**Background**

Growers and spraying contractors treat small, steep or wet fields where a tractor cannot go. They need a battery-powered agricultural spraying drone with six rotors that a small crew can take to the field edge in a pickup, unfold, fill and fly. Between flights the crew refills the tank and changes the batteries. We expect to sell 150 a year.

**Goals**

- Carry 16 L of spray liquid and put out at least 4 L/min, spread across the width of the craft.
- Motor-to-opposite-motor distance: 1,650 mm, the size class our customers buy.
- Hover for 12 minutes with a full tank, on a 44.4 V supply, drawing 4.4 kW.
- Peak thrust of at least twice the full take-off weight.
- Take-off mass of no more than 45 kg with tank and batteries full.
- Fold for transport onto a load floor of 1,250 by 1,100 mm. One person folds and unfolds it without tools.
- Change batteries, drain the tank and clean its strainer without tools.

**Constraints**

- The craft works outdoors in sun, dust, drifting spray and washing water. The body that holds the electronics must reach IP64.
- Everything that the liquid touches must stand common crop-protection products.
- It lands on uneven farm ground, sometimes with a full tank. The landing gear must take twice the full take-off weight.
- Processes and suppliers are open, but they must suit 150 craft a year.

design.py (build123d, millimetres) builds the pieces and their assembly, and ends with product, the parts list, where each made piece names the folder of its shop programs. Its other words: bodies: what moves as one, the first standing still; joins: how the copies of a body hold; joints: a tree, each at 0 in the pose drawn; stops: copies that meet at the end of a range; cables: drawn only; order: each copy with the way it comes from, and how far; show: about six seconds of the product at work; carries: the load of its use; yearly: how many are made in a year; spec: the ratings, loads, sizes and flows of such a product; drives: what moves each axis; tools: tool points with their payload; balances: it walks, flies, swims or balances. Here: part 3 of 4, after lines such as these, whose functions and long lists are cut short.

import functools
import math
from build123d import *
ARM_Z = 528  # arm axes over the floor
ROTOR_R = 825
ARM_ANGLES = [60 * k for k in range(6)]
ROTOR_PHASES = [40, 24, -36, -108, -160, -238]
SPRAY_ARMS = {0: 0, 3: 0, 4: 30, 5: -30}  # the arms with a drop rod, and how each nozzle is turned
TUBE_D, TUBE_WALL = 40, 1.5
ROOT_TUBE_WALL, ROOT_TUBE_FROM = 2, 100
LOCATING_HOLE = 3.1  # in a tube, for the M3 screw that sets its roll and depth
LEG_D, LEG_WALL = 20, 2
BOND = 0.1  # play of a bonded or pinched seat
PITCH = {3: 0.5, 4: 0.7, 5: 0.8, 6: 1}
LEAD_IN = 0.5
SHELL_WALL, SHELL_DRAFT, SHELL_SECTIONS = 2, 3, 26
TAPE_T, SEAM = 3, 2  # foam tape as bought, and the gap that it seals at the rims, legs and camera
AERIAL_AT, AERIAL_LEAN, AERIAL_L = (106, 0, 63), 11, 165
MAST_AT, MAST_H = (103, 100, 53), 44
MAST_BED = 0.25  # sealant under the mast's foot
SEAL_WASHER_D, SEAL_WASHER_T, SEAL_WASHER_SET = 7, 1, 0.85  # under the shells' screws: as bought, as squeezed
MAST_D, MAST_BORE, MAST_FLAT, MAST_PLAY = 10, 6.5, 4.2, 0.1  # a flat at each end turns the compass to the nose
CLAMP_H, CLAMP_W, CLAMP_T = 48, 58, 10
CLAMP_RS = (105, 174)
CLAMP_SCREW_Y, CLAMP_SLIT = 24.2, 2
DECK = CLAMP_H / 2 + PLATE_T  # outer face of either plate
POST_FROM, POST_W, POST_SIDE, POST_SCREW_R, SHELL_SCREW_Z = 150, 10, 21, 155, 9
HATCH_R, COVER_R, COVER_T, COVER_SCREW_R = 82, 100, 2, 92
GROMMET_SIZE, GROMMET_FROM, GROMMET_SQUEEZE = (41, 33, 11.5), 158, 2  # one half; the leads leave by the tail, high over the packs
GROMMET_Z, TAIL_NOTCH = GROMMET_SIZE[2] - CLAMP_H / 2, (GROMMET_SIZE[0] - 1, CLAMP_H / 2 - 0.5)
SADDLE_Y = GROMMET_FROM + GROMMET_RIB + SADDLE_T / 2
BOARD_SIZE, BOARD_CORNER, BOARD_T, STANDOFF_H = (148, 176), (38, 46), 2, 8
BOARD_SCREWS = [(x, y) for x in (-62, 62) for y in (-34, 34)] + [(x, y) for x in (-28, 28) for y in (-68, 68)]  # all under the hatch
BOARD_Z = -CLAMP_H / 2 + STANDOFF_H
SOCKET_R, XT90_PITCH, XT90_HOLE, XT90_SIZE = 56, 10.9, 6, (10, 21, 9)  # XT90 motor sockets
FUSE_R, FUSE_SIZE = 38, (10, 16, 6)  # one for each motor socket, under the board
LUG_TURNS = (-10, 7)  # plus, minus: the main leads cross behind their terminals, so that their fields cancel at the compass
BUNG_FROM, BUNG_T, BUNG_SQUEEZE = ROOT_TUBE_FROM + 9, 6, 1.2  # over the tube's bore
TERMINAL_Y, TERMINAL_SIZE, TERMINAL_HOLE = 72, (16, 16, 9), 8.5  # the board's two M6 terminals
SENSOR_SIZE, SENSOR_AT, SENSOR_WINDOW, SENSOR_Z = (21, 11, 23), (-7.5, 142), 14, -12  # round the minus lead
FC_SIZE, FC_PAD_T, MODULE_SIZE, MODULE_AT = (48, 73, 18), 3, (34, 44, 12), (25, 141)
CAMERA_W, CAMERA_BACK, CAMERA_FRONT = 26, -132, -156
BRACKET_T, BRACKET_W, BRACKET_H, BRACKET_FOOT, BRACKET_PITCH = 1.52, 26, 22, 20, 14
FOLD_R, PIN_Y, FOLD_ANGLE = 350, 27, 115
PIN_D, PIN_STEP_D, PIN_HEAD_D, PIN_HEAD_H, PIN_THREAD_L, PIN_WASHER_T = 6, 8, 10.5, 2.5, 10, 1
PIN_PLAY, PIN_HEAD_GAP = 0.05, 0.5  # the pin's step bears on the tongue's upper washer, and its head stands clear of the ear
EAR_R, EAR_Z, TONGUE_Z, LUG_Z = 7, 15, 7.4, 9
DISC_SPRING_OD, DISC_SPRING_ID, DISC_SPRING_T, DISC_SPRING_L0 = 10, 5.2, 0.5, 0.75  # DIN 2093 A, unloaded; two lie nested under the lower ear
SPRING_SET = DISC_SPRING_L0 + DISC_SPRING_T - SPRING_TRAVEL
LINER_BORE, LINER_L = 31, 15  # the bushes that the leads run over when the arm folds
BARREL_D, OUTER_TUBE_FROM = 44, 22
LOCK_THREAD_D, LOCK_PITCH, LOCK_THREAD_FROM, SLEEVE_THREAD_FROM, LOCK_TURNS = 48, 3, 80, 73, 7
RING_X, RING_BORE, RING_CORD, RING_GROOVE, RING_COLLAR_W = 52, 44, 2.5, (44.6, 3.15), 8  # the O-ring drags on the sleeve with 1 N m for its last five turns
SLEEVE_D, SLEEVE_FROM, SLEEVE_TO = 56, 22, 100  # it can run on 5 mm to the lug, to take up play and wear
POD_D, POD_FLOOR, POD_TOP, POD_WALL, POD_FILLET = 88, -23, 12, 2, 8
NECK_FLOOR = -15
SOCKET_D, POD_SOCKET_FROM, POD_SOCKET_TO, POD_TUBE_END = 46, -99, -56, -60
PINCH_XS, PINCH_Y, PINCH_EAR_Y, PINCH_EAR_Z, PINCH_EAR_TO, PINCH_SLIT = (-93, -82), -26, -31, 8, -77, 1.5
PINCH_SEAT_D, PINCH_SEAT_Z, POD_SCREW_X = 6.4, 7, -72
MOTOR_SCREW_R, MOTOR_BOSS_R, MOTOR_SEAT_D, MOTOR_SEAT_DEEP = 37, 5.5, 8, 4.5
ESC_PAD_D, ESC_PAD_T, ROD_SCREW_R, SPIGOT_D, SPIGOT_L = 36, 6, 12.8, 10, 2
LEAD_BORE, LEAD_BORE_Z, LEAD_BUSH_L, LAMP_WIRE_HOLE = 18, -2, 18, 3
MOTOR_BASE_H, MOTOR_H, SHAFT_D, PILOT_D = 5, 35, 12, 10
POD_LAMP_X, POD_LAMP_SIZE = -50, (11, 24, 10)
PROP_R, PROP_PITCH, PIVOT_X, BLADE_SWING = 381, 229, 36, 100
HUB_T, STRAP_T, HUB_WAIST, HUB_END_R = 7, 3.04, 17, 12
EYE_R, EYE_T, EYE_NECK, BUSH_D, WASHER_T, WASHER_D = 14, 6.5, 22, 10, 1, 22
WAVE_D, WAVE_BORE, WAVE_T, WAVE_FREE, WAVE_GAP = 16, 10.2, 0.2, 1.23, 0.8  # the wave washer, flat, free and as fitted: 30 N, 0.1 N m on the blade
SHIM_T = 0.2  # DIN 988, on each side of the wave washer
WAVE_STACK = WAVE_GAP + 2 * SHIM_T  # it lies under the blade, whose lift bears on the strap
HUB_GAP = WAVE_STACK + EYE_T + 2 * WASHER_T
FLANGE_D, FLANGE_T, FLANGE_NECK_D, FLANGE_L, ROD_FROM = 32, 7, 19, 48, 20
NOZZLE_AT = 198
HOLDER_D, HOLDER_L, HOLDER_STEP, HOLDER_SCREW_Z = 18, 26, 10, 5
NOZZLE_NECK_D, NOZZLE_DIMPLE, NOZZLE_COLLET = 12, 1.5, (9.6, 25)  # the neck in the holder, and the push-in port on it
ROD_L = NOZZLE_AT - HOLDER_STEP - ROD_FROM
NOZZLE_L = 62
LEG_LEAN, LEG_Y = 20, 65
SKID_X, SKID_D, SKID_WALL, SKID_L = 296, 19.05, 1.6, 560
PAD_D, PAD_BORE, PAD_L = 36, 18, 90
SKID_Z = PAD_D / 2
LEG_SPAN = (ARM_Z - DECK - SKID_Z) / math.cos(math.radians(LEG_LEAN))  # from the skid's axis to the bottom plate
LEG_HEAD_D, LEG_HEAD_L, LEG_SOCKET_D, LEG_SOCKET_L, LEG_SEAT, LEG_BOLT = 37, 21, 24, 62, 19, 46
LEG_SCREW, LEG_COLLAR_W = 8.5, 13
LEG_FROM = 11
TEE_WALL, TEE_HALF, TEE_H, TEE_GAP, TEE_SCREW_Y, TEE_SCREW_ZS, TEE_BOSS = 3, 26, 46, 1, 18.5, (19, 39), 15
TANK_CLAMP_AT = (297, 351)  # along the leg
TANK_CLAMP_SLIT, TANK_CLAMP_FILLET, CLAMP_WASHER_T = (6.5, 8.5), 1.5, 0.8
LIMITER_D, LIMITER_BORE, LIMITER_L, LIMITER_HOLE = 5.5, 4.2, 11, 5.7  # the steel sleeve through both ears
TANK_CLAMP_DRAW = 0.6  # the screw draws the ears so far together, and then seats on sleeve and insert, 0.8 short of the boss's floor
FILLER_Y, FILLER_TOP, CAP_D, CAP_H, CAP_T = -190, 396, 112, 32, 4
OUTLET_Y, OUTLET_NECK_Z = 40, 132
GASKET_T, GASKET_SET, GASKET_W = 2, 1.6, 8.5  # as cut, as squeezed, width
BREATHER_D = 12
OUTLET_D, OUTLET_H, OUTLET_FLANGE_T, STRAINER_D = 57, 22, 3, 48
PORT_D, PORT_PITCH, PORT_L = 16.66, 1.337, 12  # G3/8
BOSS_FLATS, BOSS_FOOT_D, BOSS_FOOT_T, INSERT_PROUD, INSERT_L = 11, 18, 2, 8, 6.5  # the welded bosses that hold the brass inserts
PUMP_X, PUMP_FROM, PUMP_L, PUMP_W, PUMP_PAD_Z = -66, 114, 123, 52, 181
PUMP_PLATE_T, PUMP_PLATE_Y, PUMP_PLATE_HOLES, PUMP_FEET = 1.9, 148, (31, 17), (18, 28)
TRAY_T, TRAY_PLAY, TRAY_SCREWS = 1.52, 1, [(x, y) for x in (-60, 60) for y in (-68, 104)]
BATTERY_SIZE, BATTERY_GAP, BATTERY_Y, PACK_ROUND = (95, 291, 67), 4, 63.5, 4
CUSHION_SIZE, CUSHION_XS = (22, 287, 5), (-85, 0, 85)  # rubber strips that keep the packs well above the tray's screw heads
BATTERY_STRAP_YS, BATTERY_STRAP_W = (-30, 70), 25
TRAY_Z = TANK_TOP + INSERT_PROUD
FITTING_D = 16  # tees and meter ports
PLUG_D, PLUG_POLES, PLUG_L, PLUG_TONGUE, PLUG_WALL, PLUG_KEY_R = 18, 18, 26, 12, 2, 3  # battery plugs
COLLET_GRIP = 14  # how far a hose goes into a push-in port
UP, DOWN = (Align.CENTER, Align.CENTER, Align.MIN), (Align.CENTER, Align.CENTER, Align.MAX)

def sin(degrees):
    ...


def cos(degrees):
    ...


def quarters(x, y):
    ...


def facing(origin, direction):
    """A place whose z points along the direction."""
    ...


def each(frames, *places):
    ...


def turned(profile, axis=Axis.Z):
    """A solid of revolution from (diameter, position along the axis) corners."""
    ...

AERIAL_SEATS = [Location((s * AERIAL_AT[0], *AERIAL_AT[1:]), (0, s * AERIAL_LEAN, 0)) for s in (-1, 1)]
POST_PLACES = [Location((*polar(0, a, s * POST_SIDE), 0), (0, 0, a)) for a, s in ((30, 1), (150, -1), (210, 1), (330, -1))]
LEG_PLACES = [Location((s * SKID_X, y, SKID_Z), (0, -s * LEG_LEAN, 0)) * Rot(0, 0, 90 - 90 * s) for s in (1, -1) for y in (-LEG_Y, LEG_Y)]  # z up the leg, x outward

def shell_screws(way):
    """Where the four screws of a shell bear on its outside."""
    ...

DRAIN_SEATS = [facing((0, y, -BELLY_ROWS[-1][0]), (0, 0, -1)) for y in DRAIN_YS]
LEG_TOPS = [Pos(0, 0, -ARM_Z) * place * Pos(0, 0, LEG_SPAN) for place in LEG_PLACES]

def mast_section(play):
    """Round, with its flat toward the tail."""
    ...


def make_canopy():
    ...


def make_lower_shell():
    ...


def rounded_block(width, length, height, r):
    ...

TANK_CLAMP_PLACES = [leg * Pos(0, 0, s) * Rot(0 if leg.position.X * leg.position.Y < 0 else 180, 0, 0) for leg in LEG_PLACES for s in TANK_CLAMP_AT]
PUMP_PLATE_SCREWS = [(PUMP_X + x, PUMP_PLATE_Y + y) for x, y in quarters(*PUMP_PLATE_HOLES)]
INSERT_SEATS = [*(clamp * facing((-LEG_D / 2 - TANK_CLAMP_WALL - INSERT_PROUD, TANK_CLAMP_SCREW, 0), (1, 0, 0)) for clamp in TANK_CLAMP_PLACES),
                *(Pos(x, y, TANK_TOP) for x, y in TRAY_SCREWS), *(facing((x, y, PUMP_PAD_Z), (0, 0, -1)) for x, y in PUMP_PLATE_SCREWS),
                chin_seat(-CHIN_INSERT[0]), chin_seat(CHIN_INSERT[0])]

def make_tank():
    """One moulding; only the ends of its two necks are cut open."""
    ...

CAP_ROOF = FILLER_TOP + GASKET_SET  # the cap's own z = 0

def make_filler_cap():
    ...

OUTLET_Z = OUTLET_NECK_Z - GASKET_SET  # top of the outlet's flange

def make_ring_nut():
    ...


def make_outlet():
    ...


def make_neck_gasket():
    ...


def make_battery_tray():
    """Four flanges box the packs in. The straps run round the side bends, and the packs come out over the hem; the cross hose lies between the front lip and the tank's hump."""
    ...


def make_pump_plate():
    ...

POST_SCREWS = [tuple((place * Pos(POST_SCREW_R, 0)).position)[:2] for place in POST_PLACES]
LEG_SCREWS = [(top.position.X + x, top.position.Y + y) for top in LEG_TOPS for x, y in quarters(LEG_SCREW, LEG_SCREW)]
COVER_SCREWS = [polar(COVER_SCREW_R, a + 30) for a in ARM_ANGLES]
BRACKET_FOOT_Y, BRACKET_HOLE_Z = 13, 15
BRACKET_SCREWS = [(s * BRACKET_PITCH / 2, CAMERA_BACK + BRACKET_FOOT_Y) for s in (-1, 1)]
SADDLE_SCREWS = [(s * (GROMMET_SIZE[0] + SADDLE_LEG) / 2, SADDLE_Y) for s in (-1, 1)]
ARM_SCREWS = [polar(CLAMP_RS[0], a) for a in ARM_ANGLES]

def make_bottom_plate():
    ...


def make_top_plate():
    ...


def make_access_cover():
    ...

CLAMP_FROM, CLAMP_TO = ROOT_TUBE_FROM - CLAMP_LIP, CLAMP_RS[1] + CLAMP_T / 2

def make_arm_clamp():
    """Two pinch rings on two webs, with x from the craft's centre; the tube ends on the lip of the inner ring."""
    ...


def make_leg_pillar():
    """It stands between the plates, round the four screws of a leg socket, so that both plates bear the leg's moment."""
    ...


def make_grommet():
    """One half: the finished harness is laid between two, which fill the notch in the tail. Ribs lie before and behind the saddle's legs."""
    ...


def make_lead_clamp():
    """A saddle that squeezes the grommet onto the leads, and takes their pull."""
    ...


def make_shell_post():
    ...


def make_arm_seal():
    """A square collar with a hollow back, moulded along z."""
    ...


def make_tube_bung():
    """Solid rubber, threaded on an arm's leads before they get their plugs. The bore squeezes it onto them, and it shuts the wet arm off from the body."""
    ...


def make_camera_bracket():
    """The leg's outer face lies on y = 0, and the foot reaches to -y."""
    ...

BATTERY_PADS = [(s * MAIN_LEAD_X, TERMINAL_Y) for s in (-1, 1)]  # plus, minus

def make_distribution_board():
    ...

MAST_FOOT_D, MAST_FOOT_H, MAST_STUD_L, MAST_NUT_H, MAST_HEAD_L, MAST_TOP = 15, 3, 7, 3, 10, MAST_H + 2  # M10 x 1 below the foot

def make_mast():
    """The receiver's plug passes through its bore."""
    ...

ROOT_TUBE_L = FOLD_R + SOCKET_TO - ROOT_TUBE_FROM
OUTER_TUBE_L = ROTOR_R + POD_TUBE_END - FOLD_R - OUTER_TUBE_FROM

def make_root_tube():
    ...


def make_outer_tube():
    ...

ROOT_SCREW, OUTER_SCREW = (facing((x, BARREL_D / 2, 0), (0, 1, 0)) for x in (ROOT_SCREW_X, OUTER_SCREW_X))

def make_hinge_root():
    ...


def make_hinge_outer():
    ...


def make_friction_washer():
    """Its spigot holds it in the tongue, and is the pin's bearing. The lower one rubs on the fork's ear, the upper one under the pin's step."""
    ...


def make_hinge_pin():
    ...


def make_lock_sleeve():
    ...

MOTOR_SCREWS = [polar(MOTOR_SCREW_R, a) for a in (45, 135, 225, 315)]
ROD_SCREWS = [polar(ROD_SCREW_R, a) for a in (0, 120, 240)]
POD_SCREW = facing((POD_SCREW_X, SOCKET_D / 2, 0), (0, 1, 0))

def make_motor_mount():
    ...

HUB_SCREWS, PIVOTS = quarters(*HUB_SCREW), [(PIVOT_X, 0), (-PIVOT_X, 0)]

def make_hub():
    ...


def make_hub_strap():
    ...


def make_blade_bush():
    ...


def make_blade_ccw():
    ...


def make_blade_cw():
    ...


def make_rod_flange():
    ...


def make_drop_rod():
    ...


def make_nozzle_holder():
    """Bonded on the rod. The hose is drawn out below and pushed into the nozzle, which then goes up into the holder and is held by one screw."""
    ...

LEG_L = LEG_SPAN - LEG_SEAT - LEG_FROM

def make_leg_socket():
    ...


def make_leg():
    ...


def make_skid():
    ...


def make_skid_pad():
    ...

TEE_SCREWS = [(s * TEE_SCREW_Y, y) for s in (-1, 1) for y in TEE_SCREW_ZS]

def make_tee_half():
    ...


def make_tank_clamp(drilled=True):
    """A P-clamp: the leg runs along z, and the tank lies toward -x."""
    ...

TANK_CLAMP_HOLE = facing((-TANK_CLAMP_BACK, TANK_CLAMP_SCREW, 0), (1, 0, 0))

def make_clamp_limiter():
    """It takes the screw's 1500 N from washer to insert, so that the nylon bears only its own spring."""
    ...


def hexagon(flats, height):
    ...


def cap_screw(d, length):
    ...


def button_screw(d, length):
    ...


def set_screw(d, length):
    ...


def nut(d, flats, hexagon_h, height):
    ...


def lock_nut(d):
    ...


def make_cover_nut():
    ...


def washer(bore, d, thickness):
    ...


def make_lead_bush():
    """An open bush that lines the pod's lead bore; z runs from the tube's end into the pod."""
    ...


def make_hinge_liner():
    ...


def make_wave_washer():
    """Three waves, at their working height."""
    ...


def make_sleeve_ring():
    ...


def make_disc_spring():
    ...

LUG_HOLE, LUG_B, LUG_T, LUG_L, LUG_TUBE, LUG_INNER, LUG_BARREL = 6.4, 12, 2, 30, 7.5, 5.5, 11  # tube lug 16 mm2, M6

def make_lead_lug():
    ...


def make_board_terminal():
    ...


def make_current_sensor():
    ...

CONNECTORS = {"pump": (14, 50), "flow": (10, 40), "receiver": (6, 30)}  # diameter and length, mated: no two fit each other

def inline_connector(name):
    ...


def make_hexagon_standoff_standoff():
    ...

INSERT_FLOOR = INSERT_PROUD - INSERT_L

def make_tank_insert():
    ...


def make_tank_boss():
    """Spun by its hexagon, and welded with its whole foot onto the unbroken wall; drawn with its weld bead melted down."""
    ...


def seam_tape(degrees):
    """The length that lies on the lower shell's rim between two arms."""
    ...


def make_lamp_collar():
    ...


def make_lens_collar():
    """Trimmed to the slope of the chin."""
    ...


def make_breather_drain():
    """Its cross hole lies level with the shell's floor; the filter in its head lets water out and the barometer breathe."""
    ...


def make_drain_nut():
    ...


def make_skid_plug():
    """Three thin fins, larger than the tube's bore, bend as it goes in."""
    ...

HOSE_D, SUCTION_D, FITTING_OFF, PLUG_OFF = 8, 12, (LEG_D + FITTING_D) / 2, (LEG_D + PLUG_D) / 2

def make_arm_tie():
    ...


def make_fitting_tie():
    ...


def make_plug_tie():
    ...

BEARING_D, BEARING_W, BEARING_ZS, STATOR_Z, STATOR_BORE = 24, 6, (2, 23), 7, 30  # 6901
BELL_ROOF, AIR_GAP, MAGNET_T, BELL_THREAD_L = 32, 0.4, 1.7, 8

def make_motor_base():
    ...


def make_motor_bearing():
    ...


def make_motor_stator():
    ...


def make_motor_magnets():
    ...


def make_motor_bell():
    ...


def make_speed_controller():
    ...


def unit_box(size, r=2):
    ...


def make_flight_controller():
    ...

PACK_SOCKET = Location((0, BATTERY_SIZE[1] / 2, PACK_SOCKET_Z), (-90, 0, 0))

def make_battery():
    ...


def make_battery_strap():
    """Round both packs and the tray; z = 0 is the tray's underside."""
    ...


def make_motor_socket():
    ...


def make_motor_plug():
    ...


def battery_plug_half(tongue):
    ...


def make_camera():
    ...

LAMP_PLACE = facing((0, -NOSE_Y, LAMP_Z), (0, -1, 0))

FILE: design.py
CAMERA_TAPS = [facing((s * BRACKET_PITCH / 2, CAMERA_BACK, BRACKET_HOLE_Z - CLAMP_H / 2), (0, 1, 0)) for s in (-1, 1)]
SMA_D, SMA_STUD = 6.35, 7


def make_aerial():
    return turned([(0, -SMA_STUD), (SMA_D, -SMA_STUD), (SMA_D, 0), (11, 0), (11, 12), (9, 15), (9, 50), (7.5, 95), (4, AERIAL_L - 1), (2.5, AERIAL_L), (0, AERIAL_L)])


PUCK_HUB_D, PUCK_HUB_L, PUCK_SCREW_L = 17, 7, 4
PUCK_SCREW = facing((0, MAST_FLAT + PUCK_SCREW_L, -PUCK_HUB_L / 2), (0, 1, 0))


def make_satellite_receiver():
    """Its socket has the mast's flat, on which a set screw bears."""
    with BuildPart() as puck:
        add(turned([(0, -PUCK_HUB_L), (PUCK_HUB_D, -PUCK_HUB_L), (PUCK_HUB_D, 2), (20, 4), (42, 5), (46, 8), (46, 17), (0, 17)]))
        fillet(puck.edges().group_by(Axis.Z)[-1], 5)
        with BuildSketch(Plane.XY.offset(MAST_TOP - MAST_H)):
            add(mast_section(BOND / 2))
        extrude(amount=-MAST_HEAD_L, mode=Mode.SUBTRACT)
        with Locations(PUCK_SCREW):
            Cylinder(1.5, 2 * PUCK_SCREW_L, mode=Mode.SUBTRACT)
    return puck.part


NOZZLE_BODY_L, NOZZLE_HOSE_D, NOZZLE_SCREW_L = 36, 6, 5
NOZZLE_THREAD, NOZZLE_PITCH, NOZZLE_THREAD_L = 17.46, 1.588, 8  # 11/16-16
NOZZLE_DIMPLE_FLOOR = facing((NOZZLE_DIMPLE - NOZZLE_NECK_D / 2, 0, HOLDER_SCREW_Z), (-1, 0, 0))


def push_in_port(d, length, hose):
    """From z = 0 to its mouth: body, release ring, and the seat of the hose."""
    return turned([(0, 0), (d, 0), (d, length - 3), (hose + 0.4 * (d - hose), length - 3), (hose + 0.4 * (d - hose), length - 1.5), (d - 1, length - 1.5), (d - 1, length),
                   (hose, length), (hose, length - COLLET_GRIP), (0, length - COLLET_GRIP)])


def make_nozzle_body():
    neck = HOLDER_STEP - LEAD_IN
    with BuildPart() as body:
        add(turned([(0, neck), (NOZZLE_NECK_D - 1, neck), (NOZZLE_NECK_D, neck - LEAD_IN), (NOZZLE_NECK_D, 0), (19, 0), (19, -6), (NOZZLE_THREAD, -8), (NOZZLE_THREAD, -NOZZLE_BODY_L - NOZZLE_THREAD_L),
                    (0, -NOZZLE_BODY_L - NOZZLE_THREAD_L)]))
        add(push_in_port(*NOZZLE_COLLET, NOZZLE_HOSE_D))
        with Locations(facing((0, 0, -NOZZLE_BODY_L / 2), (-1, 0, 0))):
            add(turned([(0, 0), (15, 0), (16, 9), (29, 11), (30, 12), (30, 23), (27, 25), (15, 25), (14, 35), (0, 35)]))  # anti-drip valve
        with Locations(NOZZLE_DIMPLE_FLOOR):
            Cylinder(LOCATING_HOLE / 2, 2 * NOZZLE_DIMPLE, align=UP, mode=Mode.SUBTRACT)
        Cylinder(2, 100, mode=Mode.SUBTRACT)
    return body.part


def make_nozzle_cap():
    tip = NOZZLE_BODY_L - NOZZLE_L
    with BuildPart() as cap:
        add(turned([(NOZZLE_THREAD, 0), (21, 0), (25, -5), (25, -17), (15, -21), (10, tip), (1.6, tip), (4, -NOZZLE_THREAD_L), (NOZZLE_THREAD, -NOZZLE_THREAD_L)]))
        with Locations(*[(0, s * 14, -18) for s in (-1, 1)]):
            add(rounded_block(5, 9, 13, 2))  # wings
    return cap.part


def make_hose_connector():
    return turned([(4, -18), (10, -18), (10, -16), (8, -16), (8, -15), (12, -15), (12, -4), (9, -2), (9, 2), (14, 4), (14, 15), (10, 15), (10, 16), (13, 16), (13, 18), (4, 18)])


FITTING_HALF, TEE_REACH = 20, 22
FITTING_END = [(FITTING_D, FITTING_HALF - 3), (12, FITTING_HALF - 3), (12, FITTING_HALF - 2), (14, FITTING_HALF - 2), (14, FITTING_HALF), (0, FITTING_HALF)]


def fitting_run():
    return turned([(d, -z) for d, z in reversed(FITTING_END)] + FITTING_END)


def make_hose_tee():
    with BuildPart() as tee:
        add(fitting_run())
        with Locations(facing((0, 0, 0), (1, 0, 0))):
            add(turned([(0, 0), (13, 0), (13, 9), (FITTING_D, 10), *[(d, z + TEE_REACH - FITTING_HALF) for d, z in FITTING_END]]))
            Cylinder(3, TEE_REACH, align=UP, mode=Mode.SUBTRACT)
        Cylinder(2.9, 2 * FITTING_HALF, mode=Mode.SUBTRACT)
    return tee.part


def make_flow_meter():
    with BuildPart() as meter:
        add(fitting_run())
        with Locations((14, 0, -6)):
            Cylinder(13, 14, rotation=(90, 0, 0))  # turbine chamber
        Cylinder(3, 2 * FITTING_HALF, mode=Mode.SUBTRACT)
    return meter.part


ELBOW_DROP, ELBOW_REACH, ELBOW_THREAD_L = 25, 32, 8
DRAIN_VALVE_L = 48


def make_outlet_elbow():
    with BuildPart() as elbow:
        Cylinder(PORT_D / 2, ELBOW_THREAD_L, align=UP)
        with Locations((0, 0, -5)):
            add(hexagon(19, 5))
        Cylinder(8.5, ELBOW_DROP, align=DOWN)
        with Locations(facing((0, 0, -ELBOW_DROP), (-1, 0, 0))):
            add(turned([(0, -10), (13, -10), (20, -5), (20, ELBOW_REACH - 3), (16, ELBOW_REACH - 3), (16, ELBOW_REACH), (0, ELBOW_REACH)]))
            add(turned([(0, -5), (10, -5), (10, ELBOW_REACH), (0, ELBOW_REACH)]), mode=Mode.SUBTRACT)
        with Locations((0, 0, -ELBOW_DROP)):
            Cylinder(4.5, ELBOW_DROP + ELBOW_THREAD_L, align=UP, mode=Mode.SUBTRACT)
        with Locations(facing((6, 0, -ELBOW_DROP), (1, 0, 0))):
            add(push_in_port(SUCTION_D + 8, DRAIN_VALVE_L, SUCTION_D))  # the drain valve, drawn shut
        with Locations((DRAIN_VALVE_L / 2, 0, -ELBOW_DROP)):
            Cylinder(4, 18, align=DOWN)
        with Locations((DRAIN_VALVE_L / 2, 0, -ELBOW_DROP - 15)):
            Box(8, 40, 4, align=DOWN)  # its lever
    return elbow.part


def make_strainer():
    with BuildPart() as strainer:
        add(turned([(STRAINER_D + 0.3, 0), (STRAINER_D + 0.3, 4), (STRAINER_D - 8, 18), (0, 18), (0, 17), (STRAINER_D - 9.5, 17), (STRAINER_D - 2, 4), (STRAINER_D - 2, 0)]))
        with Locations((0, 0, 10)):
            with PolarLocations(STRAINER_D / 2, 8):
                Box(14, 11, 10, mode=Mode.SUBTRACT)  # windows, covered by mesh
    return strainer.part


def make_breather():
    with BuildPart() as plug:
        add(hexagon(17, 3))
        Cylinder(BREATHER_D / 2, CAP_T + 3, align=DOWN)
    return plug.part


PUMP_AXIS_Z, PUMP_HEAD_L = -26, 52  # from the middle of its foot, and from its front end
PUMP_PORT_L, PUMP_HEAD_H = 18, 48
PUMP_SEAMS, PUMP_SEAM_W = (8, 17), 0.6  # cover, valve plate and case
PUMP_HEAD_SCREWS, PUMP_SCREW_HEAD = [*quarters(20, 18), (-20, 0), (20, 0)], (6, 2.4)
PUMP_INLET, PUMP_OUTLET = (facing((-PUMP_W / 2, PUMP_FROM - PUMP_PLATE_Y + y, PUMP_AXIS_Z + z), (-1, 0, 0)) for y, z in ((36, -9), (29, 10)))
PUMP_AXIS = Location((0, PUMP_FROM - PUMP_PLATE_Y, PUMP_AXIS_Z), (-90, 0, 0))  # z along the shaft, from the front end


def pump_rotor(grow):
    """Eccentric, shaft and magnet rotor; grown, the room they turn in."""
    with BuildPart() as rotor:
        add(turned([(0, 36 - grow), (6 + grow / 10, 36 - grow), (6 + grow / 10, 70 - grow), (26 + grow, 70 - grow), (26 + grow, 104 + grow), (6 + grow / 10, 104 + grow), (6 + grow / 10, PUMP_L - 1 + 2 * grow), (0, PUMP_L - 1 + 2 * grow)]))
        with Locations((0 if grow else 1.5, 0, 44)):
            Cylinder(8 + 3 * grow, 8 + grow)
    return rotor.part


def pump_head():
    """Six sunk screws draw cover and valve plate onto the case."""
    d, height = PUMP_SCREW_HEAD
    with BuildPart() as head:
        add(rounded_block(PUMP_W, PUMP_HEAD_H, PUMP_HEAD_L, 5))
        with BuildSketch(*[Plane.XY.offset(z) for z in PUMP_SEAMS]):
            Rectangle(2 * PUMP_W, 2 * PUMP_HEAD_H)
            RectangleRounded(PUMP_W - 2 * PUMP_SEAM_W, PUMP_HEAD_H - 2 * PUMP_SEAM_W, 5 - PUMP_SEAM_W, mode=Mode.SUBTRACT)
        extrude(amount=PUMP_SEAM_W, mode=Mode.SUBTRACT)
        with Locations(*PUMP_HEAD_SCREWS):
            add(washer(d, d + 1.5, height), mode=Mode.SUBTRACT)
            add(hexagon(2.5, height), mode=Mode.SUBTRACT)
    return head.part


def make_pump():
    with BuildPart() as pump:
        with Locations(PUMP_AXIS):
            add(pump_head())
            add(turned([(0, PUMP_HEAD_L - 6), (42, PUMP_HEAD_L - 6), (42, PUMP_HEAD_L + 4), (47, PUMP_HEAD_L + 4), (47, PUMP_L - 3), (41, PUMP_L), (0, PUMP_L)]))
        Box(2 * PUMP_FEET[0] + 10, 2 * PUMP_FEET[1] + 10, 8, align=DOWN)
        for port, hose in ((PUMP_INLET, SUCTION_D), (PUMP_OUTLET, HOSE_D)):
            with Locations(port):
                add(push_in_port(hose + 8, PUMP_PORT_L, hose))
                Cylinder(hose / 2 - 1.5, PUMP_PORT_L, mode=Mode.SUBTRACT)
        with Locations(PUMP_AXIS):
            add(pump_rotor(0.6), mode=Mode.SUBTRACT)
        with Locations(*quarters(*PUMP_FEET)):
            Cylinder(2, 7.5, align=DOWN, mode=Mode.SUBTRACT)
    return pump.part


# ================================================================ where the copies stand
CENTRE, FLIP = Pos(0, 0, ARM_Z), Rot(180, 0, 0)
ALONG_X = Rot(0, 90, 0)  # lays a tube's z along the arm
ARMS = [CENTRE * Rot(0, 0, a) for a in ARM_ANGLES]
FOLDS = [arm * Pos(FOLD_R, 0, 0) for arm in ARMS]
KNUCKLE_SIDES = each(FOLDS, *[Pos(0, PIN_Y, 0) * Rot(0, turn, 0) * Pos(0, 0, TONGUE_Z) for turn in (0, 180)])
LOWER_EARS = each(FOLDS, Pos(0, PIN_Y, -EAR_Z) * FLIP)
PODS = [arm * Pos(ROTOR_R, 0, 0) for arm in ARMS]
MOTORS = [pod * Pos(0, 0, POD_TOP) for pod in PODS]
BELLS = [motor * Rot(0, 0, phase) for motor, phase in zip(MOTORS, ROTOR_PHASES)]
HUBS = [bell * Pos(0, 0, MOTOR_H) for bell in BELLS]
BLADE_PIVOTS = [Rot(0, 0, a) * Pos(PIVOT_X, 0, HUB_T) for a in (0, 180)]
BLADE_PLACES = [pivot * Pos(0, 0, WAVE_STACK + WASHER_T + EYE_T / 2) for pivot in BLADE_PIVOTS]
RODS = [PODS[k] * Pos(0, 0, POD_FLOOR) for k in SPRAY_ARMS]
NOZZLES = [rod * Location((0, 0, -NOZZLE_AT), (0, 0, turn)) for rod, turn in zip(RODS, SPRAY_ARMS.values())]
ARM_TIE_R, CONNECTOR_AT, CONNECTOR_WAY = 610, (ROTOR_R - 42, 0, -66), (cos(42), 0, -sin(42))
CLAMPS = [arm * Pos(r, 0, 0) for arm in ARMS for r in CLAMP_RS]
CANOPY_SCREWS, SHELL_SCREWS = (each([CENTRE], *shell_screws(way)) for way in (1, -1))
MAST_PLACE = CENTRE * Pos(MAST_AT) * Pos(0, 0, MAST_BED)
PUCK_PLACE = MAST_PLACE * Pos(0, 0, MAST_H)
BOARD_TOP = BOARD_Z + BOARD_T

LUGS = [CENTRE * Location((x, y, BOARD_TOP + TERMINAL_SIZE[2]), (0, 0, 90 + turn)) for (x, y), turn in zip(BATTERY_PADS, LUG_TURNS)]
CONNECTOR_PLACES = {"pump": facing((-113, 130, 452), (0, -1, 0)), "flow": facing((-130, 130, 452), (0, -1, 0)),
                    "receiver": CENTRE * facing((10, 60, DECK + COVER_T + CONNECTORS["receiver"][0] / 2), (0, 1, 0))}
TEE_PLACES = [Plane((0, 0, 0), x_dir=(0, s, 0), z_dir=(s, 0, 0)).location for s in (1, -1)]
SKID_ENDS = [facing((s * SKID_X, way * SKID_L / 2, SKID_Z), (0, way, 0)) for s in (1, -1) for way in (-1, 1)]
PUMP_PLATE_Z = PUMP_PAD_Z - INSERT_PROUD - PUMP_PLATE_T
PUMP_PLACE = Pos(PUMP_X, PUMP_PLATE_Y, PUMP_PLATE_Z)
PACKS = [Pos(s * (BATTERY_SIZE[0] + BATTERY_GAP) / 2, BATTERY_Y, TRAY_Z + TRAY_T + CUSHION_SIZE[2]) for s in (-1, 1)]
PACK_PLUGS = each(PACKS, PACK_SOCKET)
RIGHT_FRONT, RIGHT_REAR, LEFT_FRONT, LEFT_REAR = LEG_PLACES
SKIDS = [leg * Plane((0, LEG_Y - SKID_L / 2, 0), x_dir=(1, 0, 0), z_dir=(0, 1, 0)).location for leg in (RIGHT_FRONT, LEFT_REAR)]
TIE_UP = 12.6  # from the middle of a fitting to its tie


def on_leg(leg, along, turn):
    """A place on a leg's axis, with x toward what is tied there."""
    return leg * Location((0, 0, along), (0, 0, turn))


METER_TIE, PLUG_TIE = on_leg(LEFT_FRONT, 245, 90), on_leg(LEFT_REAR, 409, 0)
TEE_TIES = [on_leg(LEFT_FRONT, 384, 90), on_leg(LEFT_FRONT, 430, 90), on_leg(RIGHT_FRONT, sum(TANK_CLAMP_AT) / 2, 0)]
HOSE_TEES = [tie * Location((FITTING_OFF, 0, 0), (0, 0, turn)) for tie, turn in zip(TEE_TIES, (80, -75, -75))]
METER, MAIN_PLUG = METER_TIE * Pos(FITTING_OFF, 0, 0), PLUG_TIE * Pos(PLUG_OFF + PLUG_POLES / 2, 0, 0)


def spots(points, z, turn=Location()):
    return [Pos(x, y, z) * turn for x, y in points]


def copies(part, places):
    return [part.moved(place) for place in places]


if __name__ == "__main__":
    canopy, lower_shell, tank = make_canopy(), make_lower_shell(), make_tank()
    module, gasket = unit_box(MODULE_SIZE), make_neck_gasket()
    assembly = Compound(children=[
        CENTRE * Pos(0, 0, -DECK) * make_bottom_plate(),  # Bottom plate-1
        CENTRE * Pos(0, 0, CLAMP_H / 2) * make_top_plate(),  # Top plate-1
        CENTRE * Pos(0, 0, DECK) * make_access_cover(),  # Access cover-1
        *copies(make_cover_nut(), spots(COVER_SCREWS, ARM_Z + CLAMP_H / 2, FLIP)),  # Cover nut
        *copies(cap_screw(3, 8), spots(COVER_SCREWS, ARM_Z + DECK + COVER_T)),  # Cover screw
        *copies(make_arm_clamp(), ARMS),  # Arm clamp
        *copies(cap_screw(4, 10), each(CLAMPS, *spots([(0, -CLAMP_SCREW_Y), (0, CLAMP_SCREW_Y)], -DECK, FLIP))),  # Lower clamp screw
        *copies(cap_screw(4, 10), each(CLAMPS, Pos(0, -CLAMP_SCREW_Y, DECK))),  # Upper clamp screw
        *copies(cap_screw(4, 35), each(CLAMPS, Pos(0, CLAMP_SCREW_Y, DECK))),  # Clamp pinch screw
        *copies(button_screw(3, 10), spots(ARM_SCREWS, ARM_Z + DECK)),  # Arm locating screw
        *copies(make_leg_pillar(), spots([tuple(top.position)[:2] for top in LEG_TOPS], ARM_Z - CLAMP_H / 2)),  # Leg pillar
        *copies(make_shell_post(), [CENTRE * place * Pos(POST_SCREW_R, 0, 0) for place in POST_PLACES]),  # Shell post
        *copies(button_screw(3, 10), spots(POST_SCREWS, ARM_Z - DECK, FLIP)),  # Lower post screw
        *copies(button_screw(3, 10), spots(POST_SCREWS, ARM_Z + DECK)),  # Upper post screw
        CENTRE * canopy,  # Canopy-1
        CENTRE * lower_shell,  # Lower shell-1
        *copies(washer(3, SEAL_WASHER_D, SEAL_WASHER_T), [*CANOPY_SCREWS, *SHELL_SCREWS]),  # Sealing washer
        *copies(button_screw(3, 8), each(CANOPY_SCREWS, Pos(0, 0, SEAL_WASHER_SET))),  # Canopy screw
        *copies(button_screw(3, 8), each(SHELL_SCREWS, Pos(0, 0, SEAL_WASHER_SET))),  # Shell screw
        *copies(make_grommet(), each([CENTRE * Pos(0, GROMMET_FROM + GROMMET_SIZE[1] / 2, GROMMET_Z)], Rot(0, 180, 0), Location())),  # Grommet
        Pos(0, SADDLE_Y, ARM_Z - CLAMP_H / 2) * make_lead_clamp(),  # Lead clamp-1
        *copies(button_screw(3, 10), spots(SADDLE_SCREWS, ARM_Z - DECK, FLIP)),  # Lead clamp screw
        *copies(seam_tape(30), each([CENTRE, CENTRE * FLIP], Location(), Rot(0, 0, 180))),  # Seam tape
        *copies(seam_tape(90), each([CENTRE], Location(), Rot(0, 0, 180))),  # End tape
        *copies(washer(LEG_HEAD_D, LEG_HEAD_D + 2 * TAPE_T, LEG_COLLAR_W), each(LEG_PLACES, Pos(0, 0, LEG_SPAN - LEG_HEAD_L))),  # Leg collar
        CENTRE * make_lamp_collar(),  # Lamp collar-1
        CENTRE * make_lens_collar(),  # Lens collar-1
        *copies(make_tube_bung(), each(ARMS, Pos(BUNG_FROM, 0, 0) * ALONG_X)),  # Tube bung
        *copies(make_breather_drain(), each([CENTRE], *DRAIN_SEATS)),  # Breather drain
        *copies(make_drain_nut(), [CENTRE * seat * Pos(0, 0, -SHELL_WALL) * FLIP for seat in DRAIN_SEATS]),  # Drain nut
        *copies(make_aerial(), each([CENTRE], *AERIAL_SEATS)),  # Aerial
        *copies(nut(SMA_D, 8, 2, 2), [CENTRE * seat * Pos(0, 0, -SHELL_WALL) * FLIP for seat in AERIAL_SEATS]),  # Aerial nut
        MAST_PLACE * make_mast(),  # Mast-1
        CENTRE * Pos(MAST_AT) * Pos(0, 0, -SHELL_WALL) * FLIP * nut(MAST_D, 13, MAST_NUT_H, MAST_NUT_H),  # Mast nut-1
        PUCK_PLACE * make_satellite_receiver(),  # Satellite receiver-1
        PUCK_PLACE * PUCK_SCREW * set_screw(3, PUCK_SCREW_L),  # Receiver screw-1
        CONNECTOR_PLACES["receiver"] * inline_connector("receiver"),  # Receiver connector-1
        CENTRE * make_camera(),  # Camera-1
        CENTRE * LAMP_PLACE * turned([(0, -3), (12, -3), (12, 0), (6, 1), (0, 1)]),  # Camera lamp-1
        Pos(0, CAMERA_BACK, ARM_Z - CLAMP_H / 2) * Rot(0, 0, 180) * make_camera_bracket(),  # Camera bracket-1
        *copies(button_screw(3, 6), [CENTRE * tap * Pos(0, 0, BRACKET_T) for tap in CAMERA_TAPS]),  # Camera screw
        *copies(button_screw(3, 10), spots(BRACKET_SCREWS, ARM_Z - CLAMP_H / 2 + BRACKET_T)),  # Bracket screw
        *copies(lock_nut(3), spots(BRACKET_SCREWS, ARM_Z - DECK, FLIP)),  # Bracket nut
        *copies(make_hexagon_standoff_standoff(), spots(BOARD_SCREWS, ARM_Z - CLAMP_H / 2)),  # Standoff
        *copies(button_screw(3, 6), spots(BOARD_SCREWS, ARM_Z - DECK, FLIP)),  # Standoff screw
        Pos(0, 0, ARM_Z + BOARD_Z) * make_distribution_board(),  # Distribution board-1
        *copies(button_screw(3, 6), spots(BOARD_SCREWS, ARM_Z + BOARD_TOP)),  # Board screw
        *copies(make_motor_socket(), each(ARMS, Pos(SOCKET_R, 0, BOARD_TOP))),  # Motor socket
        *copies(unit_box(FUSE_SIZE, 1), each(ARMS, Pos(FUSE_R, 0, BOARD_Z) * FLIP)),  # Board fuse
        *copies(make_motor_plug(), each(ARMS, Pos(SOCKET_R, 0, BOARD_TOP + XT90_SIZE[2] - 1))),  # Motor plug
        *copies(make_board_terminal(), spots(BATTERY_PADS, ARM_Z + BOARD_TOP)),  # Board terminal
        *copies(make_lead_lug(), LUGS),  # Lead lug
        *copies(button_screw(6, 10), each(LUGS, Pos(0, 0, LUG_T))),  # Terminal screw
        Pos(*SENSOR_AT, ARM_Z - CLAMP_H / 2) * make_current_sensor(),  # Current sensor-1
        Pos(0, 0, ARM_Z + BOARD_TOP) * unit_box((FC_SIZE[0] - 4, FC_SIZE[1] - 4, FC_PAD_T), 1),  # Damping pad-1
        Pos(0, 0, ARM_Z + BOARD_TOP + FC_PAD_T) * make_flight_controller(),  # Flight controller-1
        Pos(-MODULE_AT[0], MODULE_AT[1], ARM_Z + DECK) * module,  # Power module-1
        Pos(*MODULE_AT, ARM_Z + DECK) * module,  # Radio receiver-1
        *copies(make_arm_seal(), each(ARMS, Pos(CLAMP_TO, 0, 0) * ALONG_X)),  # Arm seal
        *copies(make_root_tube(), each(ARMS, Pos(ROOT_TUBE_FROM, 0, 0) * ALONG_X)),  # Root tube
        *copies(make_hinge_root(), FOLDS),  # Hinge root
        *copies(make_hinge_pin(), each(FOLDS, Pos(0, PIN_Y, EAR_Z + PIN_HEAD_GAP))),  # Hinge pin
        *copies(washer(5.3, 10, PIN_WASHER_T), each(LOWER_EARS, Pos(0, 0, SPRING_SET))),  # Pin washer
        *copies(lock_nut(5), each(LOWER_EARS, Pos(0, 0, SPRING_SET + PIN_WASHER_T))),  # Pin nut
        *copies(make_hinge_outer(), FOLDS),  # Hinge outer
        *copies(make_outer_tube(), each(FOLDS, Pos(OUTER_TUBE_FROM, 0, 0) * ALONG_X)),  # Outer tube
        *copies(button_screw(3, 4), each(FOLDS, ROOT_SCREW, OUTER_SCREW)),  # Hinge screw
        *copies(make_hinge_liner(), each(FOLDS, *[Pos(x, 0, 0) * ALONG_X for x in (EAR_R - LINER_L, EAR_R)])),  # Hinge liner
        *copies(make_friction_washer(), KNUCKLE_SIDES),  # Friction washer
        *copies(make_disc_spring(), each(LOWER_EARS, Location(), Pos(0, 0, DISC_SPRING_T))),  # Disc spring
        *copies(make_sleeve_ring(), each(FOLDS, Pos(RING_X, 0, 0) * ALONG_X)),  # Sleeve ring
        *copies(make_lock_sleeve(), FOLDS),  # Lock sleeve
        *copies(make_motor_mount(), PODS),  # Motor mount
        *copies(make_lead_bush(), each(PODS, Pos(POD_TUBE_END, 0, LEAD_BORE_Z) * ALONG_X)),  # Lead bush
        *copies(cap_screw(3, 14), each(PODS, *[Pos(x, PINCH_Y, PINCH_SEAT_Z) for x in PINCH_XS])),  # Mount pinch screw
        *copies(button_screw(3, 5), each(PODS, POD_SCREW)),  # Mount locating screw
        *copies(make_speed_controller(), each(PODS, Pos(0, 0, POD_FLOOR + ESC_PAD_T))),  # Speed controller
        *copies(unit_box(POD_LAMP_SIZE, 3), each(PODS, Pos(POD_LAMP_X, 0, NECK_FLOOR) * FLIP)),  # Arm lamp
        *copies(make_motor_base(), MOTORS),  # Motor base
        *copies(make_motor_stator(), MOTORS),  # Motor stator
        *copies(make_motor_bearing(), each(MOTORS, *[Pos(0, 0, z) for z in BEARING_ZS])),  # Motor bearing
        *copies(make_motor_bell(), BELLS),  # Motor bell
        *copies(make_motor_magnets(), BELLS),  # Motor magnets
        *copies(cap_screw(4, 35), each(PODS, *spots(MOTOR_SCREWS, POD_FLOOR + MOTOR_SEAT_DEEP, FLIP))),  # Motor screw
        *copies(make_hub(), HUBS),  # Hub
        *copies(make_hub_strap(), each(HUBS, Pos(0, 0, HUB_T + HUB_GAP))),  # Hub strap
        *copies(button_screw(4, 25), each(HUBS, *spots(HUB_SCREWS, HUB_T + HUB_GAP + STRAP_T))),  # Hub screw
        *copies(make_blade_bush(), each(HUBS, *BLADE_PIVOTS)),  # Blade bush
        *copies(washer(BUSH_D, WASHER_D, WASHER_T), each(each(HUBS, *BLADE_PIVOTS), Pos(0, 0, WAVE_STACK), Pos(0, 0, HUB_GAP - WASHER_T))),  # Blade washer
        *copies(washer(BUSH_D, WAVE_D, SHIM_T), each(each(HUBS, *BLADE_PIVOTS), Location(), Pos(0, 0, SHIM_T + WAVE_GAP))),  # Blade shim
        *copies(make_wave_washer(), each(each(HUBS, *BLADE_PIVOTS), Pos(0, 0, SHIM_T))),  # Wave washer
        *copies(button_screw(5, 20), each(each(HUBS, *BLADE_PIVOTS), Pos(0, 0, HUB_GAP + STRAP_T))),  # Pivot bolt
        *copies(make_blade_ccw(), each(HUBS[0::2], *BLADE_PLACES)),  # Blade CCW
        *copies(make_blade_cw(), each(HUBS[1::2], *BLADE_PLACES)),  # Blade CW
        *copies(make_rod_flange(), RODS),  # Rod flange
        *copies(cap_screw(3, 12), each(RODS, *spots(ROD_SCREWS, -FLANGE_T, FLIP))),  # Flange screw
        *copies(make_drop_rod(), each(RODS, Pos(0, 0, -ROD_FROM - ROD_L))),  # Drop rod
        *copies(make_nozzle_holder(), NOZZLES),  # Nozzle holder
        *copies(button_screw(3, NOZZLE_SCREW_L), each(NOZZLES, NOZZLE_DIMPLE_FLOOR * Pos(0, 0, NOZZLE_SCREW_L))),  # Nozzle screw
        *copies(make_nozzle_body(), NOZZLES),  # Nozzle body
        *copies(make_nozzle_cap(), each(NOZZLES, Pos(0, 0, -NOZZLE_BODY_L))),  # Nozzle cap
        *copies(make_arm_tie(), [ARMS[k] * Pos(ARM_TIE_R, 0, 0) * ALONG_X for k in SPRAY_ARMS]),  # Arm tie
        *copies(make_hose_connector(), [ARMS[k] * facing(CONNECTOR_AT, -Vector(CONNECTOR_WAY)) for k in SPRAY_ARMS]),  # Hose connector
        *copies(make_leg_socket(), each(LEG_PLACES, Pos(0, 0, LEG_SPAN))),  # Leg socket
        *copies(cap_screw(4, 60), spots(LEG_SCREWS, ARM_Z + DECK)),  # Leg socket screw
        *copies(make_leg(), each(LEG_PLACES, Pos(0, 0, LEG_FROM))),  # Leg
        *copies(button_screw(4, 30), each(LEG_PLACES, facing((-LEG_SOCKET_D / 2, 0, LEG_SPAN - LEG_BOLT), (-1, 0, 0)))),  # Leg bolt
        *copies(lock_nut(4), each(LEG_PLACES, facing((LEG_SOCKET_D / 2, 0, LEG_SPAN - LEG_BOLT), (1, 0, 0)))),  # Leg nut
        *copies(make_tee_half(), each(LEG_PLACES, *TEE_PLACES)),  # Tee half
        *copies(button_screw(3, 12), each(each(LEG_PLACES, TEE_PLACES[0]), *spots(TEE_SCREWS, TEE_GAP / 2 + TEE_WALL))),  # Tee screw
        *copies(lock_nut(3), each(each(LEG_PLACES, TEE_PLACES[1]), *spots(TEE_SCREWS, TEE_GAP / 2 + TEE_WALL))),  # Tee nut
        *copies(make_skid(), SKIDS),  # Skid
        *copies(cap_screw(3, 35), each(LEG_PLACES, TEE_PLACES[0] * Pos(0, 0, TEE_BOSS))),  # Skid bolt
        *copies(lock_nut(3), each(LEG_PLACES, TEE_PLACES[1] * Pos(0, 0, TEE_BOSS))),  # Skid nut
        *copies(make_skid_pad(), each(SKID_ENDS, Pos(0, 0, -PAD_L))),  # Skid pad
        *copies(make_skid_plug(), SKID_ENDS),  # Skid plug
        *copies(make_tank_clamp(), TANK_CLAMP_PLACES),  # Tank clamp
        *copies(make_clamp_limiter(), each(TANK_CLAMP_PLACES, TANK_CLAMP_HOLE * Pos(0, 0, -TANK_CLAMP_DRAW - LIMITER_L))),  # Clamp limiter
        *copies(washer(4.3, 9, CLAMP_WASHER_T), each(TANK_CLAMP_PLACES, TANK_CLAMP_HOLE)),  # Tank clamp washer
        *copies(cap_screw(4, 18), each(TANK_CLAMP_PLACES, TANK_CLAMP_HOLE * Pos(0, 0, CLAMP_WASHER_T))),  # Tank clamp screw
        Pos(0, 0, 0) * tank,  # Tank-1
        *copies(make_tank_boss(), INSERT_SEATS),  # Tank boss
        *copies(make_tank_insert(), INSERT_SEATS),  # Tank insert
        Pos(0, FILLER_Y, CAP_ROOF) * make_filler_cap(),  # Filler cap-1
        Pos(0, FILLER_Y, CAP_ROOF - GASKET_T) * gasket,  # Neck gasket-1
        Pos(0, FILLER_Y, CAP_ROOF + CAP_T) * make_breather(),  # Breather-1
        Pos(0, OUTLET_Y, OUTLET_Z) * make_outlet(),  # Outlet-1
        Pos(0, OUTLET_Y, OUTLET_Z) * gasket,  # Neck gasket-2
        Pos(0, OUTLET_Y, OUTLET_Z - OUTLET_FLANGE_T) * make_ring_nut(),  # Ring nut-1
        Pos(0, OUTLET_Y, OUTLET_Z - 4) * make_strainer(),  # Strainer-1
        Pos(0, OUTLET_Y, OUTLET_Z - OUTLET_H) * make_outlet_elbow(),  # Outlet elbow-1
        PUMP_PLACE * make_pump_plate(),  # Pump plate-1
        PUMP_PLACE * make_pump(),  # Pump-1
        PUMP_PLACE * PUMP_AXIS * pump_rotor(0),  # Pump rotor-1
        *copies(button_screw(4, 8), each([PUMP_PLACE], *spots(quarters(*PUMP_FEET), PUMP_PLATE_T))),  # Pump screw
        *copies(cap_screw(4, 8), spots(PUMP_PLATE_SCREWS, PUMP_PLATE_Z, FLIP)),  # Pump plate screw
        Pos(0, 0, TRAY_Z) * make_battery_tray(),  # Battery tray-1
        *copies(button_screw(4, 8), spots(TRAY_SCREWS, TRAY_Z + TRAY_T)),  # Tray screw
        *copies(unit_box(CUSHION_SIZE, 1), [Pos(x, BATTERY_Y, TRAY_Z + TRAY_T) for x in CUSHION_XS]),  # Battery cushion
        *copies(make_battery(), PACKS),  # Battery
        *copies(battery_plug_half(True), PACK_PLUGS),  # Pack plug
        *copies(make_battery_strap(), [Pos(0, y, TRAY_Z) for y in BATTERY_STRAP_YS]),  # Battery strap
        METER * make_flow_meter(),  # Flow meter-1
        *copies(make_hose_tee(), HOSE_TEES),  # Hose tee
        *copies(make_fitting_tie(), each([METER_TIE, *TEE_TIES], Pos(0, 0, TIE_UP))),  # Fitting tie
        MAIN_PLUG * battery_plug_half(True),  # Main plug-1
        MAIN_PLUG * battery_plug_half(False),  # Battery plug-1
        PLUG_TIE * Pos(0, 0, TIE_UP) * make_plug_tie(),  # Plug tie-1
        CONNECTOR_PLACES["pump"] * inline_connector("pump"),  # Pump connector-1
        CONNECTOR_PLACES["flow"] * inline_connector("flow"),  # Meter connector-1
    ])


# ================================================================ the product
def made(material, finish, **more):
    return {"material": material, "finish": finish, **more}


def bought(name, material, finish, grams, **more):
    return {"bought": name, "material": material, "finish": finish, "grams": grams, **more}


def thread(male, d, pitch, start, end):
    return {"male": male, "d": d, "pitch": pitch, "from": list(start), "to": list(end)}


def taps(d, points, z0, z1):
    return [thread(False, d, PITCH[d], (x, y, z0), (x, y, z1)) for x, y in points]


def at(place, x=0, y=0, z=0):
    return [round(v, 3) for v in (place * Pos(x, y, z)).position]


def way(place, x=0, y=0, z=0):
    return [round(v, 5) for v in (place * Pos(x, y, z)).position - place.position]


def of(name, k, count=1):
    """The copies of a piece that belong to set k, of count each."""
    return [f"{name}-{k * count + i + 1}" for i in range(count)]


def one(name, k=0):
    return f"{name}-{k + 1}"


def every(name, count):
    return of(name, 0, count)


def blades(k):
    return of("Blade CW" if k % 2 else "Blade CCW", k // 2, 2)


ALLOY, HARD_ALLOY, SHEET = "aluminium 6061-T6", "aluminium 7075-T6", "aluminium 5052-H32"
STAINLESS, BRONZE, LAMINATE, NYLON = "stainless steel 303", "phosphor bronze", "phenolic laminate", "PA6-GF30"
ANODISED, CARBON, BLACK, GREEN = "black anodised", "#1c1d22 plastic", "black plastic", "#55b794 plastic"
MOTOR = "brushless outrunner motor 8120, 100 KV, 44.4 V 3200 W, shaft 12, varnished windings, sealed bearings"
NOZZLE = "flat fan spray nozzle 110-03 with anti-drip valve and push-in port for 6 mm hose, 1.18 L/min at 3 bar"
PUMP = "diaphragm pump with brushless motor and controller, 44.4 V 60 W, 5 L/min, 3.5 bar, IP67, push-in ports for 12 and 8 mm hose"
BOSS = "blind spin-weld boss, 18 mm foot, with moulded-in M4 insert"
CAMERA = "FPV camera with LED lamp, 12 V 5 W"
# Screws in tapped metal, and the nuts of mast and aerials, go on with medium threadlocker; the other nuts lock themselves.
SCREWS = {"ISO4762 M3x8": ["Cover screw"], "ISO4762 M3x12": ["Flange screw"], "ISO4762 M3x14": ["Mount pinch screw"], "ISO4762 M3x35": ["Skid bolt"],
          "ISO4762 M4x8": ["Pump plate screw"], "ISO4762 M4x10": ["Lower clamp screw", "Upper clamp screw"], "ISO4762 M4x18": ["Tank clamp screw"],
          "ISO4762 M4x35": ["Clamp pinch screw", "Motor screw"], "ISO4762 M4x60": ["Leg socket screw"], "ISO4026 M3x4": ["Receiver screw"], "ISO7380 M3x4": ["Hinge screw"],
          "ISO7380 M3x5": ["Mount locating screw", "Nozzle screw"], "ISO7380 M3x6": ["Camera screw", "Standoff screw", "Board screw"], "ISO7380 M3x8": ["Canopy screw", "Shell screw"],
          "ISO7380 M3x10": ["Lower post screw", "Upper post screw", "Bracket screw", "Arm locating screw", "Lead clamp screw"], "ISO7380 M3x12": ["Tee screw"],
          "ISO7380 M4x8": ["Pump screw", "Tray screw"], "ISO7380 M4x25": ["Hub screw"], "ISO7380 M4x30": ["Leg bolt"], "ISO7380 M5x20": ["Pivot bolt"], "ISO7380 M6x10": ["Terminal screw"],
          "ISO10511 M3": ["Bracket nut", "Tee nut", "Skid nut"], "ISO10511 M4": ["Leg nut"], "ISO7040 M5": ["Pin nut"], "ISO7089 M4": ["Tank clamp washer"], "ISO7089 M5": ["Pin washer"]}
MADE = {
    "Canopy": made("ASA", GREEN), "Lower shell": made("ASA", GREEN),
    "Bottom plate": made(LAMINATE, CARBON), "Top plate": made(LAMINATE, CARBON), "Access cover": made(LAMINATE, CARBON),
    "Arm clamp": made(ALLOY, ANODISED), "Shell post": made(ALLOY, ANODISED), "Arm seal": made("rubber EPDM", "black rubber"),
    "Leg pillar": made(ALLOY, "aluminium"), "Grommet": made("rubber EPDM", "black rubber"), "Tube bung": made("rubber EPDM", "black rubber"), "Lead clamp": made(ALLOY, ANODISED),
    "Camera bracket": made(SHEET, ANODISED), "Mast": made(ALLOY, "aluminium", threads=[thread(True, MAST_D, 1, (0, 0, -MAST_STUD_L), (0, 0, -1.5))]), "Distribution board": made("FR4", "black"),
    "Hinge root": made(ALLOY, ANODISED), "Friction washer": made(BRONZE, "bronze"),
    "Hinge outer": made(ALLOY, ANODISED, threads=[thread(True, LOCK_THREAD_D, LOCK_PITCH, (LOCK_THREAD_FROM, 0, 0), (SLEEVE_TO, 0, 0))]),
    "Lock sleeve": made(ALLOY, ANODISED, threads=[thread(False, LOCK_THREAD_D, LOCK_PITCH, (SLEEVE_THREAD_FROM, 0, 0), (SLEEVE_TO, 0, 0))]),
    "Hinge pin": made(STAINLESS, "stainless steel"), "Motor mount": made(ALLOY, ANODISED),
    "Hub": made(HARD_ALLOY, ANODISED), "Hub strap": made(HARD_ALLOY, ANODISED), "Blade bush": made(STAINLESS, "stainless steel"),
    "Blade CCW": made(NYLON, CARBON), "Blade CW": made(NYLON, CARBON), "Rod flange": made(ALLOY, ANODISED), "Drop rod": made(LAMINATE, CARBON),
    "Nozzle holder": made(ALLOY, ANODISED), "Leg socket": made(ALLOY, ANODISED), "Tee half": made(NYLON, BLACK), "Tank clamp": made(NYLON, BLACK),
    "Clamp limiter": made(STAINLESS, "stainless steel"), "Skid": made(ALLOY, "aluminium"), "Skid pad": made("foam", "black rubber"),
    "Tank": made("HDPE", "white plastic"), "Filler cap": made("PP", BLACK), "Ring nut": made("PP", BLACK),
    "Outlet": made("PP", "white plastic"), "Neck gasket": made("rubber EPDM", "black rubber"),
    "Battery tray": made(SHEET, ANODISED), "Pump plate": made(SHEET, ANODISED)}

BOUGHT = {
    **{name: bought(f"roll-wrapped carbon fibre tube {d} x {d - 2 * wall:g}, cut to {length:.0f} and drilled", "carbon fibre", CARBON, grams)
       for name, d, wall, length, grams in (("Root tube", TUBE_D, ROOT_TUBE_WALL, ROOT_TUBE_L, 85), ("Outer tube", TUBE_D, TUBE_WALL, OUTER_TUBE_L, 110), ("Leg", LEG_D, LEG_WALL, LEG_L, 85))},
    "Motor base": bought(MOTOR, "aluminium", ANODISED, 95, threads=taps(4, MOTOR_SCREWS, 0, MOTOR_BASE_H)),
    "Motor stator": bought(MOTOR, "copper on silicon steel", "copper", 320), "Motor bearing": bought(MOTOR, "bearing steel", "steel", 11),
    "Motor bell": bought(MOTOR, "aluminium and steel", ANODISED, 130, threads=taps(4, HUB_SCREWS, MOTOR_H, MOTOR_H - BELL_THREAD_L)),
    "Motor magnets": bought(MOTOR, "neodymium", "nickel", 55),
    "Speed controller": bought("potted field-oriented speed controller 44.4 V 80 A, IP67", "aluminium and resin", "dark grey paint", 75),
    "Lead bush": bought("open cable bush for an 18 mm hole", "rubber EPDM", "black rubber", 1.2),
    "Arm lamp": bought("LED position lamp, green, 5 V 0.5 W", "PC", "#5fe8c0 plastic", 3),
    "Blade washer": bought("nylon washer 10 x 22 x 1", "PA6", "white plastic", 0.35),
    "Wave washer": bought(f"wave spring washer 10 x 16 x 0.2, for 10 mm shaft, {WAVE_FREE} high unloaded, 30 N at {WAVE_GAP}", "stainless spring steel 301", "stainless steel", 0.19, flexible=True),
    "Blade shim": bought("shim ring 10 x 16 x 0.2, stainless, DIN 988", "stainless steel A2", "stainless steel", 0.19),
    "Sealing washer": bought("EPDM sealing washer 3 x 7 x 1", "rubber EPDM", "black rubber", 0.04),
    "Hinge liner": bought("nylon cable bush 31 x 35 x 15, rounded", "PA6", BLACK, 3.3), "Sleeve ring": {"bought": "ORING 44x2.5", "material": "rubber EPDM", "finish": "black rubber"},
    "Disc spring": bought("disc spring DIN 2093 A, 10 x 5.2 x 0.5, 325 N", "stainless spring steel 301", "stainless steel", 0.22, flexible=True),
    "Nozzle body": bought(NOZZLE, "PA6", BLACK, 24, threads=[thread(True, NOZZLE_THREAD, NOZZLE_PITCH, (0, 0, -NOZZLE_BODY_L), (0, 0, -NOZZLE_BODY_L - NOZZLE_THREAD_L))]),
    "Nozzle cap": bought(NOZZLE, "acetal", "#2a9d86 plastic", 7, threads=[thread(False, NOZZLE_THREAD, NOZZLE_PITCH, (0, 0, 0), (0, 0, -NOZZLE_THREAD_L))]),
    "Hose connector": bought("push-in reducer, 8 to 6 mm hose", "PBT", BLACK, 5), "Hose tee": bought("push-in tee, 8 mm hose", "PBT", BLACK, 11),
    "Flow meter": bought("turbine flow meter 5 V, 0.3 to 6 L/min, 8 mm hose", "acetal", BLACK, 25),
    "Arm tie": bought("cable tie 4.8 x 200, nylon, 220 N", "PA66", BLACK, 1.2, flexible=True),
    "Fitting tie": bought("cable tie 4.8 x 160, nylon, 220 N", "PA66", BLACK, 0.9, flexible=True),
    "Plug tie": bought("cable tie 4.8 x 160, nylon, 220 N", "PA66", BLACK, 0.9, flexible=True),
    "Pump": bought(PUMP, "nylon and aluminium", "#2c2d33 plastic", 328, threads=taps(4, quarters(*PUMP_FEET), 0, -7.5)), "Pump rotor": bought(PUMP, "steel", "steel", 60),
    "Outlet elbow": bought("push-in elbow G3/8 with O-ring and quarter-turn drain valve, both for 12 mm hose", "PBT", BLACK, 47, threads=[thread(True, PORT_D, PORT_PITCH, (0, 0, 0), (0, 0, ELBOW_THREAD_L))]),
    "Strainer": bought("tank strainer basket 48 mm, 50 mesh", "PP", "blue plastic", 5, flexible=True),
    "Breather": bought("tank vent valve M12 x 1.5 with O-ring, lets in 10 L/min at 20 mbar", "PA6", BLACK, 2, threads=[thread(True, BREATHER_D, 1.5, (0, 0, 0), (0, 0, -CAP_T - 3))]),
    "Tank boss": bought(BOSS, "HDPE", "white plastic", 1), "Tank insert": bought(BOSS, "brass", "brass", 0.9, threads=taps(4, [(0, 0)], INSERT_PROUD, INSERT_FLOOR)),
    "Battery": bought("lithium polymer battery 22.2 V 32000 mAh 25C, with keyed socket, pull loop, protection board and thermistor", "lithium polymer", "#33364a plastic", 3640),
    "Battery cushion": bought("self-adhesive anti-slip strip 22 x 5", "foam", "black rubber", 7),
    "Battery strap": bought("hook-and-loop strap 25 x 600", "fabric", "black fabric", 12, flexible=True),
    **{name: bought(f"keyed anti-spark battery plug, two 10 mm contacts, {sex}, 200 A, 400 A for 30 s", "PA6", finish, 36)
       for name, sex, finish in (("Main plug", "male", BLACK), ("Pack plug", "male", BLACK), ("Battery plug", "female", "#7a1f2b plastic"))},
    "Motor socket": bought("XT90 board socket, 90 A", "PA6", "yellow plastic", 7), "Motor plug": bought("XT90 cable plug, 90 A", "PA6", "yellow plastic", 7),
    "Board fuse": bought("board fuse 80 A, 75 V DC, for soldering", "PBT", BLACK, 2),
    "Board terminal": bought("solder-in power terminal M6, 400 A for 30 s", "brass", "tin", 17, threads=taps(6, [(0, 0)], TERMINAL_SIZE[2], -BOARD_T - 1)),
    "Lead lug": bought("bare ring terminal 16 mm2, M6", "copper, tinned", "tin", 4.9),
    "Current sensor": bought("Hall current sensor 500 A, 5 V, 14 mm window", "PBT", BLACK, 20),
    "Pump connector": bought("keyed in-line connector, 3 poles, 60 V 10 A, IP67", "PA6", BLACK, 10), "Meter connector": bought("keyed in-line connector, 3 poles, 30 V 2 A, IP67", "PA6", BLACK, 5),
    "Receiver connector": bought("keyed miniature in-line connector, 6 poles, 30 V 1 A", "PA6", BLACK, 1.5),
    "Flight controller": bought("flight controller with two inertial units, 5 V 3 W", "aluminium", "dark grey paint", 87),
    "Damping pad": bought("self-adhesive damping pad, 3 mm", "foam", "black rubber", 2),
    "Power module": bought("power module 44.4 V to 5 V 3 A", "aluminium", ANODISED, 40), "Radio receiver": bought("2.4 GHz control and video receiver, 5 V 2 W", "ABS", BLACK, 25),
